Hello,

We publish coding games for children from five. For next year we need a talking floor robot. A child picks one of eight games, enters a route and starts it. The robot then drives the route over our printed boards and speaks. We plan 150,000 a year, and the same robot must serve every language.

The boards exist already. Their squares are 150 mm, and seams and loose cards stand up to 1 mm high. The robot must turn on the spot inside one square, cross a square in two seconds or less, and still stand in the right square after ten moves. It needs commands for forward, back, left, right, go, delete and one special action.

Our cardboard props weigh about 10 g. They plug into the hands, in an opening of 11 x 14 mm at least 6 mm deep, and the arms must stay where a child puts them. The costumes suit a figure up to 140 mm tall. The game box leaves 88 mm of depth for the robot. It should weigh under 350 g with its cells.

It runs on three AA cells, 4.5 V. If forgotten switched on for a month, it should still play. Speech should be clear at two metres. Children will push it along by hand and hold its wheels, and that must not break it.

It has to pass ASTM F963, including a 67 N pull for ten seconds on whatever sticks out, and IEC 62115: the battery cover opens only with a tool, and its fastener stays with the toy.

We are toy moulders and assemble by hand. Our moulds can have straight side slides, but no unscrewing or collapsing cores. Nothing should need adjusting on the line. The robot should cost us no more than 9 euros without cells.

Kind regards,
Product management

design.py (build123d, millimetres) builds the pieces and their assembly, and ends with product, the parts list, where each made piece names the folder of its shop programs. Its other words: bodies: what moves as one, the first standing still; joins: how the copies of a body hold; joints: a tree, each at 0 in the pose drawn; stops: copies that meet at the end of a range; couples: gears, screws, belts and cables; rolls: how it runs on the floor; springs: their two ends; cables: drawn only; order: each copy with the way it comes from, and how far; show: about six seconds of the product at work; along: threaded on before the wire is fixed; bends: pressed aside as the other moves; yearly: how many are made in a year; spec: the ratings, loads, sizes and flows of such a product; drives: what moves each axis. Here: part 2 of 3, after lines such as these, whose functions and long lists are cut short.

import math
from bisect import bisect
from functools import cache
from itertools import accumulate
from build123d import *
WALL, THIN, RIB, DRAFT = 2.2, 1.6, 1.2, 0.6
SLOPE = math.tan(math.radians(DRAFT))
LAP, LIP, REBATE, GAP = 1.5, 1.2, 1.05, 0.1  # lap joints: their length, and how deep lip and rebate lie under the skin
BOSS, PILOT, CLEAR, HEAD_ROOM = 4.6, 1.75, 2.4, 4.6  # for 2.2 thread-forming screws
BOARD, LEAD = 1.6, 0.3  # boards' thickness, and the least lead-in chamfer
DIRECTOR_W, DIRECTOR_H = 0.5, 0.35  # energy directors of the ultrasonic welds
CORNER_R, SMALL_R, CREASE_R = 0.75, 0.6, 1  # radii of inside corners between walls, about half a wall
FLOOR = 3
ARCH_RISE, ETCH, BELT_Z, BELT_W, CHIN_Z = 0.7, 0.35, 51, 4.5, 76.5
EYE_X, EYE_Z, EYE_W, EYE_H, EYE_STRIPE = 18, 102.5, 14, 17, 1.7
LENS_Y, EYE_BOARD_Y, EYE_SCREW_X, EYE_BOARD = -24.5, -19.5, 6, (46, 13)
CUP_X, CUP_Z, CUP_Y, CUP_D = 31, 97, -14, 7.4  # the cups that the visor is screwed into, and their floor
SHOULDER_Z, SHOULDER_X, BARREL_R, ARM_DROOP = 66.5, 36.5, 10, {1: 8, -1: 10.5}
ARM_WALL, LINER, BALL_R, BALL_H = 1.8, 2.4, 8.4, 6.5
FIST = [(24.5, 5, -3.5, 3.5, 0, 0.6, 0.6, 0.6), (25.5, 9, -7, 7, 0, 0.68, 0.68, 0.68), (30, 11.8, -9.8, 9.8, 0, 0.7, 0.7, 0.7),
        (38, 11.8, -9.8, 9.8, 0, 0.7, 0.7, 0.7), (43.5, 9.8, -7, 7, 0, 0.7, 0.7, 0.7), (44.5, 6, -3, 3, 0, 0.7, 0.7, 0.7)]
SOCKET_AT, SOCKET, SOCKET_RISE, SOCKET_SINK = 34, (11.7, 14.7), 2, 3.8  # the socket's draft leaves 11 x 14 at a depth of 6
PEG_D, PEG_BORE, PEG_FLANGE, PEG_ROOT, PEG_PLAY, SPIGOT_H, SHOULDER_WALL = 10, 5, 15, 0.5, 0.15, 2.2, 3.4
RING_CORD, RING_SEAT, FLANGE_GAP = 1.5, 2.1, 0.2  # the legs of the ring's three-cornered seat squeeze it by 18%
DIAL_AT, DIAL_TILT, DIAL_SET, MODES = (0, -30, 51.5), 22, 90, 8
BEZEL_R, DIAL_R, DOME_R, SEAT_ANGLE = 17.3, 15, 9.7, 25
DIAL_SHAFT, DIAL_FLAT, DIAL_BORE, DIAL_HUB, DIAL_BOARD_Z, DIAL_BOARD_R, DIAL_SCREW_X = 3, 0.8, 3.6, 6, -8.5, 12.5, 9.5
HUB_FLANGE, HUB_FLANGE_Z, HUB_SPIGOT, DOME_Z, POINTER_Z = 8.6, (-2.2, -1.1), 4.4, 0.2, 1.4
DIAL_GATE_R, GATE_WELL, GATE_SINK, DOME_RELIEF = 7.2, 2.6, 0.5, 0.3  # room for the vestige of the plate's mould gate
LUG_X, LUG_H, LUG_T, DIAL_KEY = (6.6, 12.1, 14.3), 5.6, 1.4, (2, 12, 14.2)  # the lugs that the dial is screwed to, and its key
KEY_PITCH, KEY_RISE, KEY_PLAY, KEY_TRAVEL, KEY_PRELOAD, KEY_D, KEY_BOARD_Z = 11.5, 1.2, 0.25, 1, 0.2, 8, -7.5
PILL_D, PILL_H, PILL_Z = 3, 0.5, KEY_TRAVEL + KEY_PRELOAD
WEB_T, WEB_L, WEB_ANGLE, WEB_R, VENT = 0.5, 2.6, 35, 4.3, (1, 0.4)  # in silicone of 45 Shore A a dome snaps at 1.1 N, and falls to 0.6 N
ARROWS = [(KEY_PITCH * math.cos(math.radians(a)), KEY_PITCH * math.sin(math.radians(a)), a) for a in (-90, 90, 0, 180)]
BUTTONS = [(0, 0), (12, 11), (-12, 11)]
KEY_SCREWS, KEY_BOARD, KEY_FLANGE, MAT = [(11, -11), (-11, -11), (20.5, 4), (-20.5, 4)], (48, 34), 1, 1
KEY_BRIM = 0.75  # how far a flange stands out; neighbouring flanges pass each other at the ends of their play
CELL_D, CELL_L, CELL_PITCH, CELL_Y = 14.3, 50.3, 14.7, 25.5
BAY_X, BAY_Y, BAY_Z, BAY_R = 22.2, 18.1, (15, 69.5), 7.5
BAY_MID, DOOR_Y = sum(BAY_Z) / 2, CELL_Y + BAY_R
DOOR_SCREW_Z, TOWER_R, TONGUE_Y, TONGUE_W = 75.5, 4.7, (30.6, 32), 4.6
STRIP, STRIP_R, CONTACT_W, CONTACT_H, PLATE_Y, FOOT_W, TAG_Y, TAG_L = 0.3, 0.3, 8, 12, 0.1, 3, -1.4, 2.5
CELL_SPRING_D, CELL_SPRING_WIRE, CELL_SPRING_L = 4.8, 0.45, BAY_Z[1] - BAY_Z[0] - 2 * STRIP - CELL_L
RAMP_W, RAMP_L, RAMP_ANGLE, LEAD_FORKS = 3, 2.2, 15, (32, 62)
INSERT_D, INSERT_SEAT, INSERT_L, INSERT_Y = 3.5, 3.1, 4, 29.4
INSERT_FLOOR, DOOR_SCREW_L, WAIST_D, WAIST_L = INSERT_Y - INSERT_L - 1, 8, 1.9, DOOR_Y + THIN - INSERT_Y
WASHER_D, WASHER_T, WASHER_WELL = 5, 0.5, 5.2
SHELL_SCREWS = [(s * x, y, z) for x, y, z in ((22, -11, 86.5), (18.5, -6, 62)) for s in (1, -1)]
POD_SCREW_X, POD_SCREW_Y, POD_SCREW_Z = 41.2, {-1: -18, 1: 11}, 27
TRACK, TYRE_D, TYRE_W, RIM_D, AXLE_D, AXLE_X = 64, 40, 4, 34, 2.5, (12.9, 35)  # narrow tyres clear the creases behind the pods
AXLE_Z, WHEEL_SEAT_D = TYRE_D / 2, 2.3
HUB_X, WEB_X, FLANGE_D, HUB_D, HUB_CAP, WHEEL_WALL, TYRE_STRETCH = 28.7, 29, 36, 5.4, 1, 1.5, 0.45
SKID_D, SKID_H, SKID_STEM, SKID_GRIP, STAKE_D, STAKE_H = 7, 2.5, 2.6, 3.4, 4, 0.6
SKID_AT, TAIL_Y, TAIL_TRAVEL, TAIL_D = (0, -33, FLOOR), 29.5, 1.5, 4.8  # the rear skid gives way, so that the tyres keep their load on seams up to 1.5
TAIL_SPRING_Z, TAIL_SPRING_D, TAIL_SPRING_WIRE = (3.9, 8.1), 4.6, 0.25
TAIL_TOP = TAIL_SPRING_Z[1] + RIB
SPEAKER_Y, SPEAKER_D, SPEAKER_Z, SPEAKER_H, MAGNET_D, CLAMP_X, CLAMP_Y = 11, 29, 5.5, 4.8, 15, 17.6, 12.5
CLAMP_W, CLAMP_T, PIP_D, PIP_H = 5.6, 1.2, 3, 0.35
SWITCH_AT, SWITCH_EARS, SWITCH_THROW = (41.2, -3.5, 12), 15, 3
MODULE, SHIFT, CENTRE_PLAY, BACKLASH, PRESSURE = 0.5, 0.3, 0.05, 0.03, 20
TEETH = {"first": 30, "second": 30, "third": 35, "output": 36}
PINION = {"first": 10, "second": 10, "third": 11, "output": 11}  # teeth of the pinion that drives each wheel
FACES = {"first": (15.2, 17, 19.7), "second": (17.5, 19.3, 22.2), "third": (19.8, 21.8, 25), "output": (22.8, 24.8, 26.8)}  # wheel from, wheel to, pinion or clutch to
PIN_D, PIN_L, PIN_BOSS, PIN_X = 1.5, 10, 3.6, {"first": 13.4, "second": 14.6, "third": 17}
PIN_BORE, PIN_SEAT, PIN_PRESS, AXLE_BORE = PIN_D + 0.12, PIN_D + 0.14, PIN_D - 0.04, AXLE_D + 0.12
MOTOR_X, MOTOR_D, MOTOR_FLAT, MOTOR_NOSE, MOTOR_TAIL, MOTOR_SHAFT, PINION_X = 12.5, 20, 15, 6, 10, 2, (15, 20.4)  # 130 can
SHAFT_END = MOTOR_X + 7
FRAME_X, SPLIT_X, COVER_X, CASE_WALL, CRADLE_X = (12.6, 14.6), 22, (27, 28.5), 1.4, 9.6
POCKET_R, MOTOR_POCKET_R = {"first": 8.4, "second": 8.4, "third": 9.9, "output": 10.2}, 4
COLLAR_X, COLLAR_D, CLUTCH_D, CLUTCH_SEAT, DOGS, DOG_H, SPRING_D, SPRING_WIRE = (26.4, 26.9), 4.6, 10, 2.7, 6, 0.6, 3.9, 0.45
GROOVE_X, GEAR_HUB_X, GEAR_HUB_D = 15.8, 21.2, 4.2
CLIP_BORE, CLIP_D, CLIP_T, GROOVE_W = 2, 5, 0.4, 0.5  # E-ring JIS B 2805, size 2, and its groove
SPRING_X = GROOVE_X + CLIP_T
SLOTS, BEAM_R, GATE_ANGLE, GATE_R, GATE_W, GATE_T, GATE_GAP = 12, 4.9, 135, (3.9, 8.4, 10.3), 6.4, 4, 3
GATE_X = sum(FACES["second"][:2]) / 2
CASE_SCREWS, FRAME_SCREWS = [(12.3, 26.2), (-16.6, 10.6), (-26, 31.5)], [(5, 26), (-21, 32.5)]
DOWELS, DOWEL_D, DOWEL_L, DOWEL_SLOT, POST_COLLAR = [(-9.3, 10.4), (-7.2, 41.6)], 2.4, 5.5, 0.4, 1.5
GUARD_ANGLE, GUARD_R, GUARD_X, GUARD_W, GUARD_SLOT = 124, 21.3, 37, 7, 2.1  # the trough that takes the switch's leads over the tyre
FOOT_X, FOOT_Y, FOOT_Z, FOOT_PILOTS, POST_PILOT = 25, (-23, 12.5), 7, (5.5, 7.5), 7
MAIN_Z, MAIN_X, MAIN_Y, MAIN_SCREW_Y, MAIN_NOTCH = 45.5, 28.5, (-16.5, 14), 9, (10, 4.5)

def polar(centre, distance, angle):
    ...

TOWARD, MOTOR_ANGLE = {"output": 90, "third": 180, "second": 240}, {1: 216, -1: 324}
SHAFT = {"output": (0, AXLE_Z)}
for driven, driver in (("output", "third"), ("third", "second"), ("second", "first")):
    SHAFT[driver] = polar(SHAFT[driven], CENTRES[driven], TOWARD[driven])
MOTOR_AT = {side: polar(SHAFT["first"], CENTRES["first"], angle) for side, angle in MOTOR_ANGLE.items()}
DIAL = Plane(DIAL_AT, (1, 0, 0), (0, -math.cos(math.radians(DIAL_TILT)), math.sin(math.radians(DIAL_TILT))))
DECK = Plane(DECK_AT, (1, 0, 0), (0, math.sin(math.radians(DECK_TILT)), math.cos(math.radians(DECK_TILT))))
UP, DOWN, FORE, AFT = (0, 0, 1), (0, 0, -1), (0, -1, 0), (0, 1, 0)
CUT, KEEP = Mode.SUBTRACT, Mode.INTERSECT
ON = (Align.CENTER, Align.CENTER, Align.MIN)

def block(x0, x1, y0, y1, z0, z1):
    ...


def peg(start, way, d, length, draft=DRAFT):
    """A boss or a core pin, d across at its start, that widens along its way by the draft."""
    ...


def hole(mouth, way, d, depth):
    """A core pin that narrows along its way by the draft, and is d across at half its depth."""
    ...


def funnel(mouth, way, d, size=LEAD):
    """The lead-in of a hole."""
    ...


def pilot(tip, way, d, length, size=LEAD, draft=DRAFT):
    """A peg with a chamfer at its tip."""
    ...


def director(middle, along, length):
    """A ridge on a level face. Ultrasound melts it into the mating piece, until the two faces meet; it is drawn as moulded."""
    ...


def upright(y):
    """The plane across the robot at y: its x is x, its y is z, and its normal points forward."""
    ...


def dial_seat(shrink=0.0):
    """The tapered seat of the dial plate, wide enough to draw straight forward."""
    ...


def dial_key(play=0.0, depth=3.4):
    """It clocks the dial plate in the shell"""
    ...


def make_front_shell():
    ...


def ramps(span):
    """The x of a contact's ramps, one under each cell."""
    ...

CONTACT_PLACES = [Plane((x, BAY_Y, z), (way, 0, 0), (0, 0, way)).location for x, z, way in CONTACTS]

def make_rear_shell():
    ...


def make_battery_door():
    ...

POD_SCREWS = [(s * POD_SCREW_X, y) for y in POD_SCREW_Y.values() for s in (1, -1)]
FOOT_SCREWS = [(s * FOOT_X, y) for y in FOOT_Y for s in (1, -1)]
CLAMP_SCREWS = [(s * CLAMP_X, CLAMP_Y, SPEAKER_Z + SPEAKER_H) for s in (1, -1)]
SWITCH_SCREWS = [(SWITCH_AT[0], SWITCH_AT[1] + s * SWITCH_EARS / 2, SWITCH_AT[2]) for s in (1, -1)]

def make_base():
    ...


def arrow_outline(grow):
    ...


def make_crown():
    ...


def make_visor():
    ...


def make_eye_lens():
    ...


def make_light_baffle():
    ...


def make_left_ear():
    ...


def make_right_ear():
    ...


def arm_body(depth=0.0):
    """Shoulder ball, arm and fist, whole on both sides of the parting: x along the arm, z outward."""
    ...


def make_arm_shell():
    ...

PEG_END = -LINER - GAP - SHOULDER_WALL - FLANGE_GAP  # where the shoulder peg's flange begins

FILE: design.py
def make_arm_liner():
    with BuildPart() as liner:
        rim = (arm_body() & block(-20, 60, -20, 20, 0.01, 20)).faces().sort_by(Axis.Z)[0]
        extrude(rim.translate((0, 0, -0.01)), amount=LINER, dir=DOWN)
        # Socket in the palm, for the cardboard props
        with BuildSketch(Plane.XY.offset(-LINER + 0.1)):
            with Locations((SOCKET_AT, 0)):
                RectangleRounded(SOCKET[0] + 4.4, SOCKET[1] + 4.4, 3.5)
        extrude(amount=-SOCKET_RISE - 0.1, taper=6)
        with BuildSketch():
            with Locations((SOCKET_AT, 0)):
                RectangleRounded(SOCKET[0] + 2, SOCKET[1] + 2, 3)
        extrude(amount=SOCKET_SINK, taper=6)
        with BuildSketch(Plane.XY.offset(-LINER - SOCKET_RISE)):
            with Locations((SOCKET_AT, 0)):
                RectangleRounded(SOCKET[0], SOCKET[1], 1.8)
        extrude(amount=LINER + SOCKET_RISE + SOCKET_SINK - RIB, taper=3, mode=CUT)
        # Spigot into the ball, and the flanged shoulder peg
        peg_r, spigot, end = PEG_D / 2, BALL_R - ARM_WALL - 0.2, PEG_END - LINER
        with BuildSketch(Plane.XZ) as boss:
            Polygon((0, SPIGOT_H), (spigot - RIB, SPIGOT_H), (spigot, 0.7), (spigot, -LINER), (peg_r, -LINER), (peg_r, PEG_END),
                    (PEG_FLANGE / 2, PEG_END), (PEG_FLANGE / 2, end + 0.5), (PEG_FLANGE / 2 - 0.5, end), (0, end), align=None)
            for z, radius in ((-LINER, PEG_ROOT), (PEG_END, LEAD)):
                fillet(boss.vertices().sort_by_distance((peg_r, z))[0], radius)
        revolve(axis=Axis.Z)
        add(peg((0, 0, end - 1), UP, PEG_BORE, 13), mode=CUT)
        # Ribs that locate the fist, and energy directors under the shell's rim
        add([block(SOCKET_AT - RIB / 2, SOCKET_AT + RIB / 2, s * (SOCKET[1] / 2 + 0.5), s * (FIST[2][1] - ARM_WALL - 0.3), 0, 1) for s in (1, -1)])
        for edge in rim.edges():
            count = int(edge.length / 3.5)
            for t in ((k + 0.5) / count for k in range(count)):
                inward = Vector(UP).cross(edge % t) * (ARM_WALL / 2)
                middle = edge @ t + (inward if rim.is_inside(edge @ t + inward) else -inward)
                add(director((middle.X, middle.Y, 0), edge % t, 2.5))
    return liner.part


def make_dial_plate():
    with BuildPart() as plate:
        add((DIAL.location.inverse() * dial_seat(0.03)) & block(-20, 20, -20, 20, -THIN, 0))
        with BuildSketch():
            with PolarLocations((DIAL_R + DOME_R) / 2, MODES):
                SlotOverall(3.8, 1)
        extrude(amount=-ETCH, mode=CUT)
        # Bearing of the hub, with a recess for its flange
        Cylinder(DIAL_HUB / 2 + 0.15, 6, mode=CUT)
        add(peg((0, 0, HUB_FLANGE_Z[1] + GAP), DOWN, HUB_FLANGE + 0.6, 1, 0), mode=CUT)
        # Well for the gate, under the dome
        add(peg((0, DIAL_GATE_R, -GATE_SINK), UP, GATE_WELL, 1, 20), mode=CUT)
        # Key, and bosses that stop on the shell's lugs
        add(dial_key())
        foot = DIAL_BOARD_Z + LUG_T
        for s in (1, -1):
            add(peg((s * DIAL_SCREW_X, 0, foot), UP, BOSS, -foot - 1))
            add(hole((s * DIAL_SCREW_X, 0, foot), UP, PILOT, -foot - 1.3), mode=CUT)
    return plate.part


def pointer_outline(z, grow=0.0):
    with BuildSketch(Plane.XY.offset(z)) as wedge:
        Polygon((0, DOME_R - 1.8), (-3, 1.6 - DOME_R), (3, 1.6 - DOME_R), align=None)
        offset(amount=0.8 + grow)
    return wedge.sketch


def make_dial_dome():
    with BuildPart() as dome:
        with BuildSketch(Plane.XZ):
            with BuildLine():
                Polyline((0, 3), (0, DOME_Z), (DOME_R, DOME_Z), (DOME_R - 0.1, 1.2))
                ThreePointArc((DOME_R - 0.1, 1.2), (DOME_R / 2, 2.55), (0, 3))
            make_face()
        revolve(axis=Axis.Z)
        extrude(pointer_outline(POINTER_Z, GAP), amount=3, mode=CUT)
        Cylinder(HUB_SPIGOT / 2 + 0.025, 2 * POINTER_Z + 0.2, mode=CUT)
        # Groove that passes over the plate's gate
        with BuildSketch(Plane.XY.offset(DOME_Z)):
            Circle(DIAL_GATE_R + GATE_WELL / 2)
            Circle(DIAL_GATE_R - GATE_WELL / 2, mode=CUT)
        extrude(amount=DOME_RELIEF, mode=CUT)
        # Energy directors under the pointer
        add([director((0, 5.2, POINTER_Z), AFT, 4)] + [director((s * 1.6, -5.2, POINTER_Z), AFT, 4) for s in (1, -1)])
    return dome.part


def make_dial_hub():
    """It is welded to the dome from behind the plate, by a ring-shaped energy director on its shoulder, and keeps the knob on"""
    (low, high), bore, top = HUB_FLANGE_Z, DIAL_SHAFT / 2 + 0.1, POINTER_Z - 2 * GAP
    crest = (DIAL_HUB + HUB_SPIGOT) / 4
    with BuildPart() as hub:
        with BuildSketch(Plane.XZ):
            Polygon((bore + 0.3, low), (HUB_FLANGE / 2, low), (HUB_FLANGE / 2, high), (DIAL_HUB / 2, high), (DIAL_HUB / 2, DOME_Z), (crest + DIRECTOR_W / 2, DOME_Z),
                    (crest, DOME_Z + DIRECTOR_H), (crest - DIRECTOR_W / 2, DOME_Z), (HUB_SPIGOT / 2, DOME_Z), (HUB_SPIGOT / 2, top), (bore, top), (bore, low + 0.3), align=None)
        revolve(axis=Axis.Z)
    return hub.part


def shaft_outline(z, grow=0.0):
    with BuildSketch(Plane.XY.offset(z)) as flatted:
        Circle(DIAL_SHAFT / 2 + grow)
        with Locations((0, DIAL_FLAT + grow)):
            Rectangle(6, 3, align=(Align.CENTER, Align.MIN), mode=CUT)
    return flatted.sketch


def make_dial_pointer():
    with BuildPart() as pointer:
        extrude(pointer_outline(POINTER_Z), amount=4, taper=2)
        add(Solid.make_cylinder(36, 20, Plane((-10, -3.5, 4.8 - 36), z_dir=(1, 0, 0))), mode=KEEP)
        # Flatted bore for the switch's shaft
        extrude(shaft_outline(0, 0.04), amount=DIAL_BORE, mode=CUT)
    return pointer.part


# ---------------------------------------------------------------- keys

def key_cap(outline):
    """A hollow cap with a flange under the deck and a rib that bears on the mat's dome."""
    under = -WALL - KEY_FLANGE
    with BuildPart() as key:
        extrude(Plane.XY.offset(under) * outline(KEY_BRIM), amount=KEY_FLANGE)
        extrude(Plane.XY.offset(-WALL) * outline(0), amount=WALL + KEY_RISE, taper=DRAFT)
        fillet(key.edges().group_by(Axis.Z)[-1], 0.6)
        with BuildSketch(Plane.XY.offset(under)):
            add(outline(-RIB))
            Rectangle(12, 1, mode=CUT)
        extrude(amount=KEY_RISE - under - RIB, taper=DRAFT, mode=CUT)
    return key.part


def button_outline(grow):
    with BuildSketch() as button:
        Circle(KEY_D / 2 + grow)
    return button.sketch


def make_arrow_key():
    return key_cap(arrow_outline)


def make_round_key():
    return key_cap(button_outline)


KEYS = BUTTONS + [(x, y) for x, y, angle in ARROWS]


def key_board_outline(hole):
    with BuildSketch() as outline:
        RectangleRounded(*KEY_BOARD, 6)
        with Locations(*KEY_SCREWS):
            Circle(hole / 2, mode=CUT)
    return outline.sketch


def make_key_mat():
    top = -WALL - KEY_FLANGE - KEY_BOARD_Z + KEY_PRELOAD  # the domes are pressed a little by the keys
    (neck, crest), across_web = polar((WEB_R, MAT), WEB_L, 180 - WEB_ANGLE), WEB_T / math.sin(math.radians(WEB_ANGLE))
    with BuildPart(mode=Mode.PRIVATE) as dome:
        with BuildSketch(Plane.XZ):
            Polygon((0, PILL_Z + PILL_H), (1.6, PILL_Z + PILL_H), (1.7, crest), (neck, crest), (WEB_R, MAT), (WEB_R + GAP, 0), (WEB_R + 1, 0), (WEB_R + 1, MAT),
                    (WEB_R + across_web, MAT), (neck + across_web, crest), (neck + across_web - GAP, top), (0, top), align=None)
        revolve(axis=Axis.Z)
    with BuildPart() as mat:
        with BuildSketch():
            add(key_board_outline(BOSS - 0.4))
            with Locations(*KEYS):
                Circle(WEB_R + 0.9, mode=CUT)
        extrude(amount=MAT)
        with Locations(*KEYS):
            add(dome.part)
        # Channels that let the air out of a pressed dome into the others
        with BuildSketch():
            for x, y in KEYS[1:]:
                SlotCenterPoint((x / 2, y / 2), (x, y), VENT[0])
        extrude(amount=VENT[1], mode=CUT)
    return mat.part


# ---------------------------------------------------------------- gears

def toothed(count, shift, z):
    """An involute outline at height z, with a tooth on +x."""
    pitch, pressure = MODULE * count / 2, math.radians(PRESSURE)
    base, root, tip = pitch * math.cos(pressure), pitch + MODULE * (shift - 1.25), pitch + MODULE * (shift + 1)
    half = (MODULE * (math.pi / 2 + 2 * shift * math.tan(pressure)) - BACKLASH) / (2 * pitch) + math.tan(pressure) - pressure
    flank = []
    for k in range(7):
        r = root + (tip - root) * k / 6
        roll = math.acos(min(base / r, 1))
        flank.append((r, math.degrees(half - math.tan(roll) + roll)))
    step = 360 / count
    with BuildSketch(Plane.XY.offset(z)) as gear:
        with BuildLine():
            for middle in (k * step for k in range(count)):
                rising, falling = ([polar((0, 0), r, middle + s * a) for r, a in flank] for s in (-1, 1))
                Spline(rising)
                Line(rising[-1], falling[-1])
                Spline(falling)
                Line(falling[0], polar((0, 0), root, middle + step - flank[0][1]))
        make_face()
    return gear.sketch


def compound_gear(gear, drives, slots=0):
    start, middle, end = FACES[gear]
    with BuildPart() as wheel:
        extrude(toothed(TEETH[gear], -SHIFT, 0), amount=middle - start)
        extrude(toothed(PINION[drives], SHIFT, middle - start), amount=end - middle)
        with BuildSketch():
            Circle(PIN_BORE / 2)
            if slots:
                with PolarLocations(BEAM_R, slots):
                    RectangleRounded(1.8, 1.25, 0.2)
        extrude(amount=end - start, mode=CUT)
        add([funnel((0, 0, 0), UP, PIN_BORE), funnel((0, 0, end - start), DOWN, PIN_BORE)], mode=CUT)
    return wheel.part


def make_first_gear():
    return compound_gear("first", "second")


def make_encoder_gear():
    return compound_gear("second", "third", SLOTS)


def make_third_gear():
    return compound_gear("third", "output")


def make_motor_pinion():
    with BuildPart() as pinion:
        extrude(toothed(PINION["first"], SHIFT, 0), amount=PINION_X[1] - PINION_X[0])
        # Blind bore: the pinion is pressed on until it stops on the shaft's end
        add([peg((0, 0, 0), UP, MOTOR_SHAFT - 0.06, SHAFT_END - PINION_X[0], 0), funnel((0, 0, 0), UP, MOTOR_SHAFT - 0.06)], mode=CUT)
    return pinion.part


def dogs(grow):
    """The radial teeth of the slip clutch, standing on z = 0."""
    with BuildPart(mode=Mode.PRIVATE) as dog:
        with BuildSketch(Plane.YZ.offset(2.5 - 4 * grow)):
            Polygon((-0.8 - grow, 0), (0.8 + grow, 0), (0.25 + grow, DOG_H + grow), (-0.25 - grow, DOG_H + grow), align=None)
        extrude(amount=2 + 32 * grow)
    return [Rot(0, 0, 360 * k / DOGS) * dog.part for k in range(DOGS)]


def make_output_gear():
    width = FACES["output"][1] - FACES["output"][0]
    with BuildPart() as gear:
        extrude(toothed(TEETH["output"], -SHIFT, 0), amount=width)
        with Locations((0, 0, width)):
            add(dogs(0))
        # A long hub keeps it square on the axle while it rides over the dogs
        hub = GEAR_HUB_X - FACES["output"][0]
        add(peg((0, 0, hub), UP, GEAR_HUB_D, -hub))
        add([peg((0, 0, hub), UP, AXLE_D + GAP, 8, 0), funnel((0, 0, width), DOWN, AXLE_D + GAP)], mode=CUT)
    return gear.part


def make_clutch_plate():
    with BuildPart() as plate:
        Cylinder(CLUTCH_D / 2, FACES["output"][2] - FACES["output"][1], align=ON)
        add(dogs(0.03), mode=CUT)
        # It is pressed onto the knurl up to the axle's collar, and the spring keeps it there
        shoulder = (0, 0, COLLAR_X[0] - FACES["output"][1])
        add([peg((0, 0, 0), UP, CLUTCH_SEAT - 0.08, 4, 0), peg(shoulder, UP, COLLAR_D + 0.2, 1, 0), funnel(shoulder, DOWN, CLUTCH_SEAT - 0.08)], mode=CUT)
    return plate.part


def make_clutch_spring():
    with BuildPart() as spring:
        Cylinder(SPRING_D / 2, GEAR_HUB_X - SPRING_X, align=ON)
        Cylinder(SPRING_D / 2 - SPRING_WIRE, 20, mode=CUT)
    return spring.part


def axle_profile():
    """Radius and height as headed, from the inner end to the wheel's, over the clutch plate's seat and the collar that it stops on.
    The wheel's seat is thinner, so that its knurl passes the cover's bearing."""
    r, plate, collar, seat, start = AXLE_D / 2, CLUTCH_SEAT / 2, COLLAR_D / 2, WHEEL_SEAT_D / 2, FACES["output"][1]
    (inner, outer), (low, high) = AXLE_X, COLLAR_X
    outline = [(0, inner), (r - LEAD, inner), (r, inner + LEAD), (r, start - 0.2), (plate, start), (plate, low), (collar - GAP, low), (collar, low + GAP), (collar, high - GAP),
               (collar - GAP, high), (r, high), (r, HUB_X), (seat, HUB_X + 0.2), (seat, outer - 0.5), (seat - 0.5, outer), (0, outer)]
    return [(radius, x - inner) for radius, x in outline]


def make_axle():
    with BuildPart() as axle:
        with BuildSketch(Plane.XZ):
            Polygon(*axle_profile(), align=None)
            # Groove for an E-ring JIS B 2805 of size 2, the seat of the clutch spring
            with Locations((CLIP_BORE / 2, GROOVE_X - AXLE_X[0])):
                Rectangle(1, GROOVE_W, align=(Align.MIN, Align.MIN), mode=CUT)
        revolve(axis=Axis.Z)
    return axle.part


def make_wheel():
    inner, outer = TRACK / 2 - TYRE_W / 2 - WEB_X, TRACK / 2 + TYRE_W / 2 - WEB_X
    rim, bore, seat = RIM_D / 2, WHEEL_SEAT_D / 2 - 0.015, AXLE_X[1] - WEB_X
    with BuildPart() as wheel:
        with BuildSketch(Plane.XZ) as half:
            Polygon((0, seat), (bore, seat), (bore, 0), (bore + 0.3, HUB_X - WEB_X), (HUB_D / 2, HUB_X - WEB_X), (HUB_D / 2, 0), (FLANGE_D / 2, 0), (FLANGE_D / 2, inner),
                    (rim, inner), (rim - 0.06, outer - 0.4), (rim - 0.4, outer), (rim - WHEEL_WALL + 0.1, outer), (rim - WHEEL_WALL, WHEEL_WALL),
                    (HUB_D / 2, WHEEL_WALL), (HUB_D / 2 - 0.1, seat + HUB_CAP), (0, seat + HUB_CAP), align=None)
            fillet([half.vertices().sort_by_distance((r, WHEEL_WALL))[0] for r in (HUB_D / 2, rim - WHEEL_WALL)], CORNER_R)
        revolve(axis=Axis.Z)
        with BuildSketch(Plane.XY.offset(WHEEL_WALL)):
            with PolarLocations((HUB_D / 2 + rim - WHEEL_WALL) / 2, 6):
                Rectangle(rim - WHEEL_WALL - HUB_D / 2 + 1, 1)
        extrude(amount=2.8)
    return wheel.part


def make_tyre():
    with BuildPart() as tyre:
        with BuildSketch(Plane.XZ) as ring:
            with Locations((RIM_D / 2 - TYRE_STRETCH, 0)):
                Rectangle((TYRE_D - RIM_D) / 2 + TYRE_STRETCH, TYRE_W, align=(Align.MIN, Align.CENTER))
            fillet(ring.vertices().group_by(Axis.X)[-1], 1)
        revolve(axis=Axis.Z)
    return tyre.part


def make_skid():
    """A dome on a stem, whose end is staked over the socket."""
    with BuildPart() as skid:
        with BuildSketch(Plane.XZ):
            with BuildLine():
                Polyline((SKID_D / 2, -0.6), (SKID_D / 2, 0), (SKID_STEM / 2, 0), (SKID_STEM / 2, SKID_GRIP), (STAKE_D / 2, SKID_GRIP),
                         (STAKE_D / 2 - 0.4, SKID_GRIP + STAKE_H), (0, SKID_GRIP + STAKE_H), (0, -SKID_H))
                TangentArc((0, -SKID_H), (SKID_D / 2, -0.6), tangent=(1, 0))
            make_face()
        revolve(axis=Axis.Z)
    return skid.part


def make_tail_skid():
    """A dome on a plunger that slides in the base's well. The end of its stem is staked, and is its lower stop."""
    rim, seat = FLOOR - TAIL_TRAVEL, TAIL_SPRING_Z[0]
    with BuildPart() as skid:
        with BuildSketch(Plane.XZ):
            with BuildLine():
                Polyline((SKID_D / 2, rim - 0.4), (SKID_D / 2, rim), (TAIL_D / 2, rim), (TAIL_D / 2, seat - 0.2), (TAIL_D / 2 - 0.2, seat), (SKID_STEM / 2, seat),
                         (SKID_STEM / 2, TAIL_TOP), (STAKE_D / 2, TAIL_TOP), (STAKE_D / 2 - 0.4, TAIL_TOP + STAKE_H), (0, TAIL_TOP + STAKE_H), (0, 0))
                TangentArc((0, 0), (SKID_D / 2, rim - 0.4), tangent=(1, 0))
            make_face()
        revolve(axis=Axis.Z)
    return skid.part


def make_tail_spring():
    with BuildPart() as spring:
        Cylinder(TAIL_SPRING_D / 2, TAIL_SPRING_Z[1] - TAIL_SPRING_Z[0], align=ON)
        Cylinder(TAIL_SPRING_D / 2 - TAIL_SPRING_WIRE, 20, mode=CUT)
    return spring.part


# ---------------------------------------------------------------- gearbox. It is drawn for the left side, and mirrored for the right.

def across(x):
    """The plane along the robot at x: its x is y, its y is z, and its normal points to the left."""
    return Plane.YZ.offset(x)


def gate_area(x, near, far, width):
    """A strip along the encoder's gate, between two distances from the second shaft."""
    with BuildSketch(across(x)) as strip:
        with Locations(Location(polar(SHAFT["second"], (near + far) / 2, GATE_ANGLE), GATE_ANGLE)):
            Rectangle(far - near, width)
    return strip.sketch


def case_body(start, end, grow, corner=0.0):
    """The room of the gears, grown all round, from one x to another; it narrows on the way by the draft, and ends in corners of that radius."""
    way, length = (math.copysign(1, end - start), 0, 0), abs(end - start)
    rounds = [*((SHAFT[gear], r) for gear, r in POCKET_R.items()), *((at, MOTOR_POCKET_R) for at in MOTOR_AT.values()), (FRAME_SCREWS[1], HEAD_ROOM / 2 + 0.3)]
    with BuildPart() as case:
        pockets = [peg((start, *at), way, 2 * (r + grow), length, -DRAFT) for at, r in rounds]
        add([pocket.fillet(corner, pocket.faces().sort_by(Axis((0, 0, 0), way))[-1].edges()) if corner else pocket for pocket in pockets])
        with BuildSketch(across(start)):
            with Locations(Location(polar(SHAFT["second"], GATE_R[2] + 0.2 + grow - 3, GATE_ANGLE), GATE_ANGLE)):
                RectangleRounded(6, GATE_T + 2 * (0.2 + grow), 0.3 + grow)
            Polygon(*(SHAFT[gear] for gear in ("output", "third", "second", "first")), MOTOR_AT[-1], align=None)
        extrude(amount=end - start, taper=DRAFT)
    return case.part


def case_ears(x, d):
    """Round ears for the cover's screws and dowels, each tied to the nearest wall."""
    with BuildSketch(across(x)) as ears:
        for at in CASE_SCREWS + DOWELS:
            nearest = min(SHAFT.values(), key=lambda shaft: math.dist(shaft, at))
            SlotCenterPoint((Vector(at) + Vector(nearest)) / 2, at, d)
    return ears.sketch


def gear_frame(side):
    inner, floor = FRAME_X
    flats = sorted(y + s * (MOTOR_FLAT / 2 + GAP) for y, z in MOTOR_AT.values() for s in (1, -1))
    motor_z = MOTOR_AT[1][1]
    with BuildPart() as frame:
        add(case_body(inner, SPLIT_X, CASE_WALL + 0.1))
        extrude(case_ears(inner, BOSS + 0.2), amount=SPLIT_X - inner, taper=DRAFT)
        # Plate for the motors, with ribs on their flats
        with BuildSketch(across(inner)):
            with Locations(((flats[0] + flats[3]) / 2, motor_z)):
                RectangleRounded(flats[3] - flats[0] + 2 * RIB, 15, 2)
        extrude(amount=floor - inner)
        for y0, y1 in ((flats[0] - RIB, flats[0]), flats[1:3], (flats[3], flats[3] + RIB)):
            rib = block(CRADLE_X, inner, y0, y1, motor_z - 5.5, motor_z + 1)
            add(rib.chamfer(LEAD, None, rib.edges().filter_by(Axis.Z).group_by(Axis.X)[0]))
        add(case_body(SPLIT_X, floor, 0, CORNER_R), mode=CUT)
        # Seats that the pins are pressed into down to the floor, and the axle's bearing
        for gear, x in PIN_X.items():
            mouth = (FACES[gear][0] - GAP, *SHAFT[gear])
            add(peg(mouth, (-1, 0, 0), PIN_BOSS - 0.2, FACES[gear][0] - floor))
            add([peg(mouth, (-1, 0, 0), PIN_PRESS, mouth[0] - x, 0), funnel(mouth, (-1, 0, 0), PIN_PRESS)], mode=CUT)
        mouth = (GROOVE_X - GAP, *SHAFT["output"])
        add(peg(mouth, (-1, 0, 0), AXLE_D + 2, mouth[0] - floor, 0))
        add([peg(mouth, (-1, 0, 0), AXLE_BORE, mouth[0] - inner + GAP, 0), funnel(mouth, (-1, 0, 0), AXLE_BORE)], mode=CUT)
        # Pad and stop of the gate, and the notch for its leads
        gate_x = GATE_X - GATE_W / 2
        extrude(gate_area(floor, 1.2, GATE_R[2] + 0.5, RIB), amount=gate_x - floor)
        extrude(gate_area(floor, 1.2, GATE_R[0] - GAP, RIB), amount=gate_x + 1 - floor)
        extrude(gate_area(gate_x + 1.6, GATE_R[2] - 1, GATE_R[2] + 3, 2.2), amount=6, mode=CUT)
        # Each plate takes the nose of its own motor and the tail of the other
        for s, d in ((1, MOTOR_NOSE + GAP), (-1, MOTOR_TAIL + GAP)):
            add([peg((inner - 1, *MOTOR_AT[s * side]), (1, 0, 0), d, floor - inner + 1, 0), funnel((inner, *MOTOR_AT[s * side]), (1, 0, 0), d, 0.4)], mode=CUT)
        # Holes for the cover's screws and dowels
        add([hole((SPLIT_X, *at), (-1, 0, 0), PILOT, 8) for at in CASE_SCREWS], mode=CUT)
        lower, upper = DOWELS
        add([hole((SPLIT_X, *upper), (-1, 0, 0), DOWEL_D, DOWEL_L + 1), funnel((SPLIT_X, *upper), (-1, 0, 0), DOWEL_D, 0.5)], mode=CUT)
        # The lower dowel's is a slot that points at the upper one, so that it only clocks the cover
        for width, depth, taper in ((DOWEL_D + (DOWEL_L + 1) * SLOPE, DOWEL_L + 1, DRAFT), (DOWEL_D + 0.8, 0.5, 45)):
            with BuildSketch(across(SPLIT_X)):
                SlotCenterPoint(lower, Vector(lower) + (Vector(upper) - Vector(lower)).normalized() * DOWEL_SLOT / 2, width)
            extrude(amount=-depth, taper=taper, mode=CUT)
        # Posts that meet in the middle, the left ones in collars on the right ones: the screws go in from the right
        for at in FRAME_SCREWS:
            if side > 0:
                add(pilot((0, *at), (1, 0, 0), BOSS, inner + 0.5))
            else:
                add(peg((-POST_COLLAR, *at), (1, 0, 0), HEAD_ROOM + 2, POST_COLLAR + inner + 0.5))
                add([peg((0, *at), (-1, 0, 0), BOSS + GAP, POST_COLLAR), funnel((-POST_COLLAR, *at), (1, 0, 0), BOSS + GAP)], mode=CUT)
            add(hole((0, *at), (1, 0, 0), PILOT if side > 0 else CLEAR, POST_PILOT), mode=CUT)
            add(peg((POST_PILOT if side > 0 else THIN, *at), (1, 0, 0), CLEAR if side > 0 else HEAD_ROOM - 0.2, floor - 1), mode=CUT)
        if side < 0:
            mirror(about=Plane.YZ, mode=Mode.REPLACE)
    return frame.part


def make_left_frame():
    return gear_frame(1)


def make_right_frame():
    return gear_frame(-1)


def make_left_cover():
    inner, outer = COVER_X
    front, rear = FOOT_Y
    with BuildPart() as cover:
        add(case_body(SPLIT_X, outer, CASE_WALL, CORNER_R + CASE_WALL))
        extrude(case_ears(SPLIT_X, BOSS), amount=THIN)
        # Feet, and a lug and a rest for the main board
        with BuildSketch(across(SPLIT_X)):
            with Locations((front, FOOT_Z - 1)):
                Rectangle(BOSS, 9, align=(Align.CENTER, Align.MIN))
            Polygon((rear - BOSS / 2, FOOT_Z - 1), (rear + BOSS / 2, FOOT_Z - 1), (rear + BOSS / 2, 15), (rear - BOSS / 2, 19), (rear - 5, 13), (rear - BOSS / 2, 12), align=None)
            with Locations((MAIN_SCREW_Y, MAIN_Z + 1)):
                Rectangle(BOSS, 12, align=(Align.CENTER, Align.MAX))
            with Locations((SHAFT["second"][0], MAIN_Z)):
                Rectangle(CASE_WALL, 5, align=(Align.CENTER, Align.MAX))
        extrude(amount=outer - SPLIT_X, taper=DRAFT)
        add(block(0, 40, -40, 40, FOOT_Z, MAIN_Z), mode=KEEP)
        add(case_body(SPLIT_X, inner, 0, CORNER_R), mode=CUT)
        # Seats of the pins, with room for the scatter of both mouldings, the axle's bearing, and a rib on the gate
        for gear, x in PIN_X.items():
            add(peg((FACES[gear][2] + GAP, *SHAFT[gear]), (1, 0, 0), PIN_BOSS - 0.2, inner - FACES[gear][2]))
            add(hole((FACES[gear][2], *SHAFT[gear]), (1, 0, 0), PIN_SEAT, x + PIN_L + 2 * GAP - FACES[gear][2]), mode=CUT)
            add(funnel((FACES[gear][2] + GAP, *SHAFT[gear]), (1, 0, 0), PIN_SEAT, 0.4), mode=CUT)
        gate_x = GATE_X + GATE_W / 2 + GAP
        extrude(gate_area(inner, GATE_R[0] + 2, GATE_R[2] - 0.1, RIB + 0.1), amount=gate_x - inner, taper=DRAFT)
        extrude(gate_area(inner, GATE_R[1], GATE_R[2] + 0.5, RIB), amount=SPLIT_X - inner, taper=DRAFT)
        add([peg((inner - 1, *SHAFT["output"]), (1, 0, 0), AXLE_BORE, 4, 0), funnel((inner, *SHAFT["output"]), (1, 0, 0), AXLE_BORE, 0.4)], mode=CUT)
        # Dowels, which find the frame before the pins find their seats
        add([pilot((SPLIT_X - DOWEL_L, *at), (1, 0, 0), DOWEL_D - 0.12, DOWEL_L + 0.5, 0.5) for at in DOWELS])
        # Trough over the tyre, which grips the switch's leads
        with BuildSketch(across(GUARD_X)):
            with Locations(Location(polar(SHAFT["output"], GUARD_R, GUARD_ANGLE), GUARD_ANGLE)):
                Rectangle(1, GUARD_W, align=(Align.MIN, Align.CENTER))
                with GridLocations(1, GUARD_SLOT + 1 + GAP, 1, 2):
                    Rectangle(2.6, 1, align=(Align.MIN, Align.CENTER))
        extrude(amount=outer - 0.5 - GUARD_X, taper=-DRAFT)
        # Screw holes
        add([peg((SPLIT_X, *at), (1, 0, 0), CLEAR, THIN, 0) for at in CASE_SCREWS], mode=CUT)
        add([hole((FOOT_X, y, FOOT_Z), UP, PILOT, depth) for y, depth in zip(FOOT_Y, FOOT_PILOTS)] + [hole((FOOT_X, MAIN_SCREW_Y, MAIN_Z), DOWN, PILOT, FOOT_PILOTS[1])], mode=CUT)
    return cover.part


def make_right_cover():
    with BuildPart() as cover:
        add(make_left_cover())
        mirror(about=Plane.YZ, mode=Mode.REPLACE)
    return cover.part


def make_speaker_clamp():
    """A springy strap. Its screws bend it over a pip, which presses the speaker onto its seat; it is drawn as moulded."""
    with BuildPart() as clamp:
        with BuildSketch():
            SlotCenterToCenter(2 * CLAMP_X, CLAMP_W)
            with GridLocations(2 * CLAMP_X, 1, 2, 1):
                Circle(CLEAR / 2, mode=CUT)
        extrude(amount=CLAMP_T)
        # A pip on each face, so that it goes on either way up
        add([peg((0, 0, z), way, PIP_D, PIP_H, 45) for z, way in ((-PIP_H, UP), (CLAMP_T + PIP_H, DOWN))])
    return clamp.part

# ---------------------------------------------------------------- battery contacts. They lie on z = 0, with y = 0 at the floor of the bay.

def contact(span, tag_straight=0.0):
    """A stiff plate under one cell, or under two that lie span apart. Its foot goes through the bay's floor, and is folded to a solder tag behind it.
    At its outer edge, ramps are folded down into the end wall, so that a cell's pip slides up onto the plate."""
    with BuildPart() as plate:
        with BuildSketch():
            with Locations((0, PLATE_Y)):
                RectangleRounded(CONTACT_W + span, CONTACT_H, 0.6, align=(Align.CENTER, Align.MIN))
            with Locations((0, PLATE_Y + 1)):
                Rectangle(FOOT_W, PLATE_Y + 1 - TAG_Y + tag_straight, align=(Align.CENTER, Align.MAX))
        extrude(amount=STRIP)
        if not tag_straight:
            revolve(plate.faces().sort_by(Axis.Y)[0], Axis((0, TAG_Y, STRIP + STRIP_R), (-1, 0, 0)), 90)
            extrude(plate.faces().sort_by(Axis.Z)[-1], amount=TAG_L)
        top = PLATE_Y + CONTACT_H
        tip = polar((top, 0), RAMP_L, 0 if tag_straight else -RAMP_ANGLE)
        for x in ramps(span):
            with BuildSketch(Plane.YZ.offset(x)):
                Polygon((top, 0), tip, (tip[0], tip[1] + STRIP), (top, STRIP), align=None)
            extrude(amount=RAMP_W / 2, both=True)
    return plate.part


def make_bridge_contact():
    return contact(CELL_PITCH)


def make_end_contact():
    return contact(0)


def make_cell_spring():
    with BuildPart() as spring:
        Cylinder(CELL_SPRING_D / 2, CELL_SPRING_L, align=ON)
        Cylinder(CELL_SPRING_D / 2 - CELL_SPRING_WIRE, 20, mode=CUT)
    return spring.part


# ---------------------------------------------------------------- bare boards

def bare_board(outline):
    with BuildPart() as board:
        extrude(outline, amount=BOARD)
    return board.part


def make_main_board():
    with BuildSketch() as outline:
        with Locations((0, sum(MAIN_Y) / 2)):
            RectangleRounded(2 * MAIN_X, MAIN_Y[1] - MAIN_Y[0], 3)
        with Locations((0, MAIN_Y[1])):
            RectangleRounded(MAIN_NOTCH[0], 2 * MAIN_NOTCH[1], 1.5, mode=CUT)  # way for the wires from below
        with Locations((FOOT_X, MAIN_SCREW_Y), (-FOOT_X, MAIN_SCREW_Y)):
            Circle(CLEAR / 2, mode=CUT)
    return bare_board(outline.sketch)


def make_key_board():
    return bare_board(key_board_outline(CLEAR))


def make_eye_board():
    with BuildSketch() as outline:
        RectangleRounded(*EYE_BOARD, 3)
        with GridLocations(2 * EYE_SCREW_X, 1, 2, 1):
            Circle(CLEAR / 2, mode=CUT)
    return bare_board(outline.sketch)


def make_dial_board():
    with BuildSketch() as outline:
        Circle(DIAL_BOARD_R)
        with GridLocations(2 * DIAL_SCREW_X, 1, 2, 1):
            Circle(CLEAR / 2, mode=CUT)
    return bare_board(outline.sketch)


# ---------------------------------------------------------------- bought parts

def turned(*profile):
    with BuildPart() as part:
        with BuildSketch(Plane.XZ):
            Polygon(*profile, align=None)
        revolve(axis=Axis.Z)
    return part.part


def pan_screw(d, length, head_d, head_h, point):
    """A pan head screw with a cross recess."""
    with BuildPart() as screw:
        add(turned((0, -length), (0.2 if point else d / 2, -length), (d / 2, (point or 0.1) - length), (d / 2, 0), (head_d / 2, 0),
                   (head_d / 2, 0.55 * head_h), (head_d / 3, head_h), (0, head_h)))
        with BuildSketch(Plane.XY.offset(head_h)):
            with PolarLocations(0, 2, angular_range=180):
                Rectangle(head_d / 2, 0.5)
        extrude(amount=-head_h / 2, mode=CUT)
    return screw.part


def make_small_screw():
    return pan_screw(2.2, 6.5, 4.2, 1.83, 1.76)


def make_shell_screw():
    return pan_screw(2.6, 8, 4.9, 2.16, 2.08)


def make_dial_screw():
    return pan_screw(2.2, 8, 4.2, 1.83, 1.76)


def make_door_screw():
    """Captive, as IEC 62115 asks: its waist slides through a washer behind the door, and its thread does not."""
    r, tip = WAIST_D / 2, -DOOR_SCREW_L
    with BuildPart() as screw:
        add(pan_screw(2.5, DOOR_SCREW_L, 5, 2.1, 0))
        add([turned((r, 0), (2, 0), (2, -WAIST_L), (r, -WAIST_L)), turned((r - GAP, tip), (2, tip), (2, tip + 1.15))], mode=CUT)
    return screw.part


def make_door_washer():
    return turned((WAIST_D / 2, 0), (WASHER_D / 2, 0), (WASHER_D / 2, WASHER_T), (WAIST_D / 2, WASHER_T))


def make_axle_clip():
    with BuildPart() as clip:
        with BuildSketch():
            Circle(CLIP_D / 2)
            Circle(CLIP_BORE / 2, mode=CUT)
            Rectangle(CLIP_D, 1.7, align=(Align.MIN, Align.CENTER), mode=CUT)
        extrude(amount=CLIP_T)
    return clip.part


def make_door_insert():
    """Its two knurled bands melt their way into the seat."""
    root = INSERT_SEAT / 2
    with BuildPart() as insert:
        add(turned((0, 0), (root + 0.01, 0), (root + 0.01, LEAD - INSERT_L), (root - 0.15, -INSERT_L), (0, -INSERT_L)))
        for z in (0, -1.9):
            with BuildSketch(Plane.XY.offset(z)):
                Polygon(*(polar((0, 0), INSERT_D / 2 if k % 2 else root - 0.01, 360 * k / 32) for k in range(32)), align=None)
            extrude(amount=-1.3)
        Cylinder(1.25, 3 * INSERT_L, mode=CUT)
    return insert.part


def make_gear_pin():
    r = PIN_D / 2
    return turned((0, 0), (r - 0.15, 0), (r, 0.15), (r, PIN_L - 0.15), (r - 0.15, PIN_L), (0, PIN_L))


def make_cell():
    r = CELL_D / 2
    return turned((0, 0), (r - 0.4, 0), (r, 0.5), (r, 48.6), (r - 0.4, 49.1), (2.55, 49.1), (2.55, CELL_L), (0, CELL_L))


def make_carbon_pill():
    return turned((0, 0), (PILL_D / 2, 0), (PILL_D / 2, PILL_H), (0, PILL_H))


def make_friction_ring():
    with BuildPart() as ring:
        Torus((PEG_D + RING_CORD) / 2, RING_CORD / 2)
    return ring.part


MOTOR_TABS = [(s * 2.5, MOTOR_D / 2 + 0.9, 2.5 - 2 * MOTOR_X) for s in (1, -1)]


def make_motor():
    """The can of a 130 motor, with its front face on z = 0 and its two tags at the tail."""
    with BuildPart() as motor:
        with BuildSketch():
            Circle(MOTOR_D / 2)
            Rectangle(MOTOR_FLAT, MOTOR_D, mode=KEEP)
        extrude(amount=-2 * MOTOR_X)
        add([peg((0, 0, 0), UP, MOTOR_NOSE, 1.6, 0), peg((0, 0, -2 * MOTOR_X), DOWN, MOTOR_TAIL, 2, 0)])
        add([block(x - 0.15, x + 0.15, y - 2, y + 0.5, z - 0.8, z + 0.8) for x, y, z in MOTOR_TABS])
        add([peg((0, 0, 2), DOWN, MOTOR_SHAFT + 0.06, 2 * MOTOR_X + 3.5, 0), peg((0, 0, -4), DOWN, 13, 14, 0)], mode=CUT)
    return motor.part


def make_motor_rotor():
    with BuildPart() as rotor:
        add([pilot((0, 0, SHAFT_END - MOTOR_X), DOWN, MOTOR_SHAFT, SHAFT_END + MOTOR_X + 1.4, LEAD, 0), peg((0, 0, -4.1), DOWN, 12.4, 13.8, 0)])
    return rotor.part


def make_optical_gate():
    """A slotted photo interrupter: x runs out from the gear's axis, z along it."""
    with BuildPart() as gate:
        add(block(GATE_R[0], GATE_R[2], -GATE_T / 2, GATE_T / 2, -GATE_W / 2, GATE_W / 2))
        add(block(0, GATE_R[1], -GATE_T, GATE_T, -GATE_GAP / 2, GATE_GAP / 2), mode=CUT)
    return gate.part


def make_speaker():
    r, magnet = SPEAKER_D / 2, MAGNET_D / 2
    return turned((0, 1.2), (r - 1.5, 0.4), (r - 1.5, 0), (r, 0), (r, 1.6), (magnet + 1, 2.6), (magnet, 2.6), (magnet, SPEAKER_H), (0, SPEAKER_H))


SWITCH_BODY, SWITCH_PLATE, SLIDER, SLIDER_L = (5.7, 10.6, 5), 0.5, 3, 9


def make_power_switch():
    w, length, h = SWITCH_BODY
    with BuildPart() as switch:
        with BuildSketch():
            RectangleRounded(w, SWITCH_EARS + 4.5, 1)
            with GridLocations(1, SWITCH_EARS, 1, 2):
                Circle(CLEAR / 2, mode=CUT)
        extrude(amount=SWITCH_PLATE)
        Box(w, length, h, align=ON)
        add([block(-0.15, 0.15, y - 0.8, y + 0.8, h, h + 2.5) for y in (-3, 0, 3)])
        reach = (SLIDER + SWITCH_THROW) / 2
        add([block(-1.6, 1.6, -reach, reach, -1, 1), block(-2.1, 2.1, -reach - 1.1, reach + 1.1, SWITCH_PLATE, 3.1)], mode=CUT)
    return switch.part


def make_switch_slider():
    with BuildPart() as slider:
        add([block(-1.5, 1.5, -SLIDER / 2, SLIDER / 2, -SLIDER_L, 1), block(-2, 2, -SLIDER / 2 - 1, SLIDER / 2 + 1, SWITCH_PLATE + 0.05, 3.05)])
    return slider.part


MODE_BODY = (10, 10, 6)


def make_mode_switch():
    with BuildPart() as switch:
        Box(*MODE_BODY, align=ON)
        add([peg((0, 0, 1), UP, DIAL_SHAFT + 0.1, 8, 0), peg((0, 0, 1), UP, 8, 3, 0)], mode=CUT)
    return switch.part


def make_mode_shaft():
    with BuildPart() as shaft:
        add([peg((0, 0, 1.05), UP, 7.8, 2.9, 0), peg((0, 0, 1.1), UP, DIAL_SHAFT, DIAL_BORE - DIAL_BOARD_Z - 1.5, 0)])
        add(block(-3, 3, DIAL_FLAT, 3, -DIAL_BOARD_Z, 20), mode=CUT)
    return shaft.part


# ---------------------------------------------------------------- places

def on_shaft(side, x, centre, angle=0.0):
    """On a cross axis of the left (1) or right (-1) side, with z outward and x at the angle."""
    return Plane((side * x, *centre), (0, *polar((0, 0), 1, angle)), (side, 0, 0)).location


def driven(at, way):
    """A screw's place: its head bears at the point, and its shank goes that way."""
    return Plane(at, z_dir=-Vector(way)).location


def meshed(angle, wheel, toward):
    """Where a pinion has a tooth, when the wheel that it drives has one at the angle."""
    return toward + 180 + 180 / PINION[wheel] - (angle - toward) * TEETH[wheel] / PINION[wheel]


PHASE = {"output": 90}
for wheel_name, pinion_name in (("output", "third"), ("third", "second"), ("second", "first")):
    PHASE[pinion_name] = meshed(PHASE[wheel_name], wheel_name, TOWARD[wheel_name]) % 360

SIDES = (1, -1)
GEAR_PLACES = {gear: [on_shaft(s, FACES[gear][0], SHAFT[gear], PHASE[gear]) for s in SIDES] for gear in TEETH}
MOTOR_PLACES = [on_shaft(s, MOTOR_X, MOTOR_AT[s], 90 - 90 * s) for s in SIDES]
ARM_PLACES = [on_shaft(s, SHOULDER_X + GAP + LINER, (0, SHOULDER_Z), 180 + ARM_DROOP[s]) for s in SIDES]
CELLS = [(k * CELL_PITCH, way, BAY_Z[way < 0] + way * STRIP) for k, way in ((-1, 1), (0, -1), (1, 1))]  # x, the way its plus points, and the plate under its spring
CELL_SPRING_PLACES = [Plane((x, CELL_Y, z), z_dir=(0, 0, way)).location for x, way, z in CELLS]
KNOB = DIAL.location * Rot(0, 0, DIAL_SET)
SCREW_PLACES = {
    "frame": [driven((-THIN, *at), (1, 0, 0)) for at in FRAME_SCREWS],
    "left cover": [driven((SPLIT_X + THIN, *at), (-1, 0, 0)) for at in CASE_SCREWS],
    "right cover": [driven((-SPLIT_X - THIN, *at), (1, 0, 0)) for at in CASE_SCREWS],
    "feet": [driven((x, y, FOOT_Z - THIN), UP) for x, y in FOOT_SCREWS],
    "clamp": [driven((x, y, z + CLAMP_T), DOWN) for x, y, z in CLAMP_SCREWS],
    "switch": [driven((x, y, z + SWITCH_PLATE), DOWN) for x, y, z in SWITCH_SCREWS],
    "main board": [driven((s * FOOT_X, MAIN_SCREW_Y, MAIN_Z + BOARD), DOWN) for s in SIDES],
    "key board": [DECK.location * driven((x, y, KEY_BOARD_Z - BOARD), UP) for x, y in KEY_SCREWS],
    "eye board": [driven((s * EYE_SCREW_X, EYE_BOARD_Y + BOARD, EYE_Z), FORE) for s in SIDES],
    "visor": [driven((s * CUP_X, CUP_Y + THIN, CUP_Z), FORE) for s in SIDES]}

if __name__ == "__main__":
    arm_shell, arm_liner, friction_ring, arrow_key, round_key = make_arm_shell(), make_arm_liner(), make_friction_ring(), make_arrow_key(), make_round_key()
    motor, motor_rotor, motor_pinion, optical_gate, gear_pin = make_motor(), make_motor_rotor(), make_motor_pinion(), make_optical_gate(), make_gear_pin()
    first_gear, encoder_gear, third_gear, output_gear = make_first_gear(), make_encoder_gear(), make_third_gear(), make_output_gear()
    axle, clutch_spring, clutch_plate, wheel, tyre, clip = make_axle(), make_clutch_spring(), make_clutch_plate(), make_wheel(), make_tyre(), make_axle_clip()
    bridge_contact, end_contact, cell_spring, cell = make_bridge_contact(), make_end_contact(), make_cell_spring(), make_cell()
    carbon_pill, small_screw, shell_screw, dial_screw = make_carbon_pill(), make_small_screw(), make_shell_screw(), make_dial_screw()
    assembly = Compound(children=[
        Location() * make_base(),  # Base-1
        Location() * make_front_shell(),  # Front shell-1
        Location() * make_rear_shell(),  # Rear shell-1
        Location() * make_crown(),  # Crown-1
        Location() * make_visor(),  # Visor-1
        Location() * make_eye_lens(),  # Eye lens-1
        Location() * make_light_baffle(),  # Light baffle-1
        upright(EYE_BOARD_Y + BOARD).location * Pos(0, EYE_Z) * make_eye_board(),  # Eye board-1
        Location() * make_left_ear(),  # Left ear-1
        Location() * make_right_ear(),  # Right ear-1
        *[place * arm_shell for place in ARM_PLACES],  # Arm shell
        *[place * arm_liner for place in ARM_PLACES],  # Arm liner
        *[place * Pos(0, 0, PEG_END + 0.4 * RING_CORD) * friction_ring for place in ARM_PLACES],  # Friction ring
        DIAL.location * make_dial_plate(),  # Dial plate-1
        KNOB * make_dial_hub(),  # Dial hub-1
        KNOB * make_dial_dome(),  # Dial dome-1
        KNOB * make_dial_pointer(),  # Dial pointer-1
        DIAL.location * Pos(0, 0, DIAL_BOARD_Z - BOARD) * make_dial_board(),  # Dial board-1
        DIAL.location * Pos(0, 0, DIAL_BOARD_Z) * make_mode_switch(),  # Mode switch-1
        KNOB * Pos(0, 0, DIAL_BOARD_Z) * make_mode_shaft(),  # Mode shaft-1
        *[DECK.location * Location((x, y), angle) * arrow_key for x, y, angle in ARROWS],  # Arrow key
        *[DECK.location * Pos(x, y) * round_key for x, y in BUTTONS],  # Round key
        DECK.location * Pos(0, 0, KEY_BOARD_Z) * make_key_mat(),  # Key mat-1
        *[DECK.location * Pos(x, y, KEY_BOARD_Z + PILL_Z) * carbon_pill for x, y in KEYS],  # Carbon pill
        DECK.location * Pos(0, 0, KEY_BOARD_Z - BOARD) * make_key_board(),  # Key board-1
        Location() * make_battery_door(),  # Battery door-1
        driven((0, DOOR_Y + THIN, DOOR_SCREW_Z), FORE) * make_door_screw(),  # Door screw-1
        driven((0, INSERT_Y, DOOR_SCREW_Z), FORE) * make_door_washer(),  # Door washer-1
        driven((0, INSERT_Y, DOOR_SCREW_Z), FORE) * make_door_insert(),  # Door insert-1
        *[place * bridge_contact for place in CONTACT_PLACES[:2]],  # Bridge contact
        *[place * end_contact for place in CONTACT_PLACES[2:]],  # End contact
        *[place * cell_spring for place in CELL_SPRING_PLACES],  # Cell spring
        *[place * Pos(0, 0, CELL_SPRING_L) * cell for place in CELL_SPRING_PLACES],  # Cell
        Location() * make_left_frame(),  # Left frame-1
        Location() * make_right_frame(),  # Right frame-1
        Location() * make_left_cover(),  # Left cover-1
        Location() * make_right_cover(),  # Right cover-1
        *[place * motor for place in MOTOR_PLACES],  # Motor
        *[place * motor_rotor for place in MOTOR_PLACES],  # Motor rotor
        *[on_shaft(s, PINION_X[0], MOTOR_AT[s], meshed(PHASE["first"], "first", MOTOR_ANGLE[s])) * motor_pinion for s in SIDES],  # Motor pinion
        *[on_shaft(s, x, SHAFT[gear]) * gear_pin for s in SIDES for gear, x in PIN_X.items()],  # Gear pin
        *[place * first_gear for place in GEAR_PLACES["first"]],  # First gear
        *[place * encoder_gear for place in GEAR_PLACES["second"]],  # Encoder gear
        *[place * third_gear for place in GEAR_PLACES["third"]],  # Third gear
        *[place * output_gear for place in GEAR_PLACES["output"]],  # Output gear
        *[on_shaft(s, FACES["output"][1], SHAFT["output"], PHASE["output"]) * clutch_plate for s in SIDES],  # Clutch plate
        *[on_shaft(s, SPRING_X, SHAFT["output"]) * clutch_spring for s in SIDES],  # Clutch spring
        *[on_shaft(s, GROOVE_X, SHAFT["output"]) * clip for s in SIDES],  # Axle clip
        *[on_shaft(s, AXLE_X[0], SHAFT["output"]) * axle for s in SIDES],  # Axle
        *[on_shaft(s, WEB_X, SHAFT["output"]) * wheel for s in SIDES],  # Wheel
        *[on_shaft(s, TRACK / 2, SHAFT["output"]) * tyre for s in SIDES],  # Tyre
        *[on_shaft(s, GATE_X, SHAFT["second"], GATE_ANGLE) * optical_gate for s in SIDES],  # Optical gate
        Pos(*SKID_AT) * make_skid(),  # Skid-1
        Pos(0, TAIL_Y, 0) * make_tail_skid(),  # Tail skid-1
        Pos(0, TAIL_Y, TAIL_SPRING_Z[0]) * make_tail_spring(),  # Tail spring-1
        Pos(0, SPEAKER_Y, SPEAKER_Z) * make_speaker(),  # Speaker-1
        Pos(0, CLAMP_Y, SPEAKER_Z + SPEAKER_H) * make_speaker_clamp(),  # Speaker clamp-1
        Pos(*SWITCH_AT) * make_power_switch(),  # Power switch-1
        Pos(*SWITCH_AT) * Pos(0, -SWITCH_THROW / 2) * make_switch_slider(),  # Switch slider-1
        Pos(0, 0, MAIN_Z) * make_main_board(),  # Main board-1
        *[place * small_screw for places in SCREW_PLACES.values() for place in places],  # Small screw
        *[DIAL.location * driven((s * DIAL_SCREW_X, 0, DIAL_BOARD_Z - BOARD), UP) * dial_screw for s in SIDES],  # Dial screw
        *[driven((x, y + WALL, z), FORE) * shell_screw for x, y, z in SHELL_SCREWS],  # Shell screw
        *[driven((x, y, POD_SCREW_Z - WALL), UP) * shell_screw for x, y in POD_SCREWS],  # Base screw
    ])

# ---------------------------------------------------------------- product

WHITE, RED, BLACK, NATURAL = "#f2f1ec plastic", "#d81e26 plastic", "#161618 plastic", "#e9e6da plastic"
MADE = {"Base": ("ABS", RED), "Front shell": ("ABS", WHITE), "Rear shell": ("ABS", WHITE), "Crown": ("ABS", RED), "Visor": ("ABS", "#060607 plastic"),
        "Eye lens": ("PC", "#62c23c plastic"), "Light baffle": ("ABS", BLACK), "Left ear": ("TPE", RED), "Right ear": ("TPE", RED), "Arm shell": ("ABS", RED),
        "Arm liner": ("ABS", RED), "Dial plate": ("ABS", WHITE), "Dial dome": ("ABS", "#35339a plastic"), "Dial pointer": ("ABS", RED), "Arrow key": ("ABS", WHITE),
        "Round key": ("ABS", WHITE), "Key mat": ("silicone", "grey rubber"), "Battery door": ("ABS", RED), "Left frame": ("acetal (POM)", BLACK),
        "Right frame": ("acetal (POM)", BLACK), "Left cover": ("acetal (POM)", BLACK), "Right cover": ("acetal (POM)", BLACK),
        "Motor pinion": ("acetal (POM)", NATURAL), "First gear": ("PA6", NATURAL),
        "Encoder gear": ("acetal (POM)", BLACK), "Third gear": ("PA6", NATURAL), "Output gear": ("acetal (POM)", NATURAL), "Clutch plate": ("PA6", NATURAL),
        "Clutch spring": ("spring steel", "steel"), "Axle": ("cold-heading steel C10C", "steel"), "Wheel": ("ABS", BLACK), "Tyre": ("TPE", "black rubber"),
        "Skid": ("acetal (POM)", NATURAL), "Tail skid": ("acetal (POM)", NATURAL), "Tail spring": ("spring steel", "steel"),
        "Speaker clamp": ("ABS", BLACK), "Bridge contact": ("steel DC01", "nickel"),
        "End contact": ("steel DC01", "nickel"), "Cell spring": ("spring steel", "nickel"), "Dial hub": ("ABS", WHITE),
        "Main board": ("FR4", "green"), "Key board": ("FR4", "green"), "Eye board": ("FR4", "green"),
        "Dial board": ("FR4", "green")}
PIECES = {name: {"folder": name.lower().replace(" ", "_"), "material": material, "finish": finish} for name, (material, finish) in MADE.items()}
for name in ("Bridge contact", "End contact", "Skid", "Tail skid"):
    PIECES[name]["set"] = True
PIECES["Speaker clamp"]["flexible"] = True
MOTOR = "130 brushed DC motor 4.5 V 0.45 A 6000 rpm, knurled shaft 7 long, with 100 nF across its tags"  # knurl and capacitor are not drawn
SLIDE, ROTARY = "slide switch SS-12F15 0.5 A 50 V, 9 mm knob", "rotary switch 10 x 10, 8 detented positions, 3 mm D shaft"
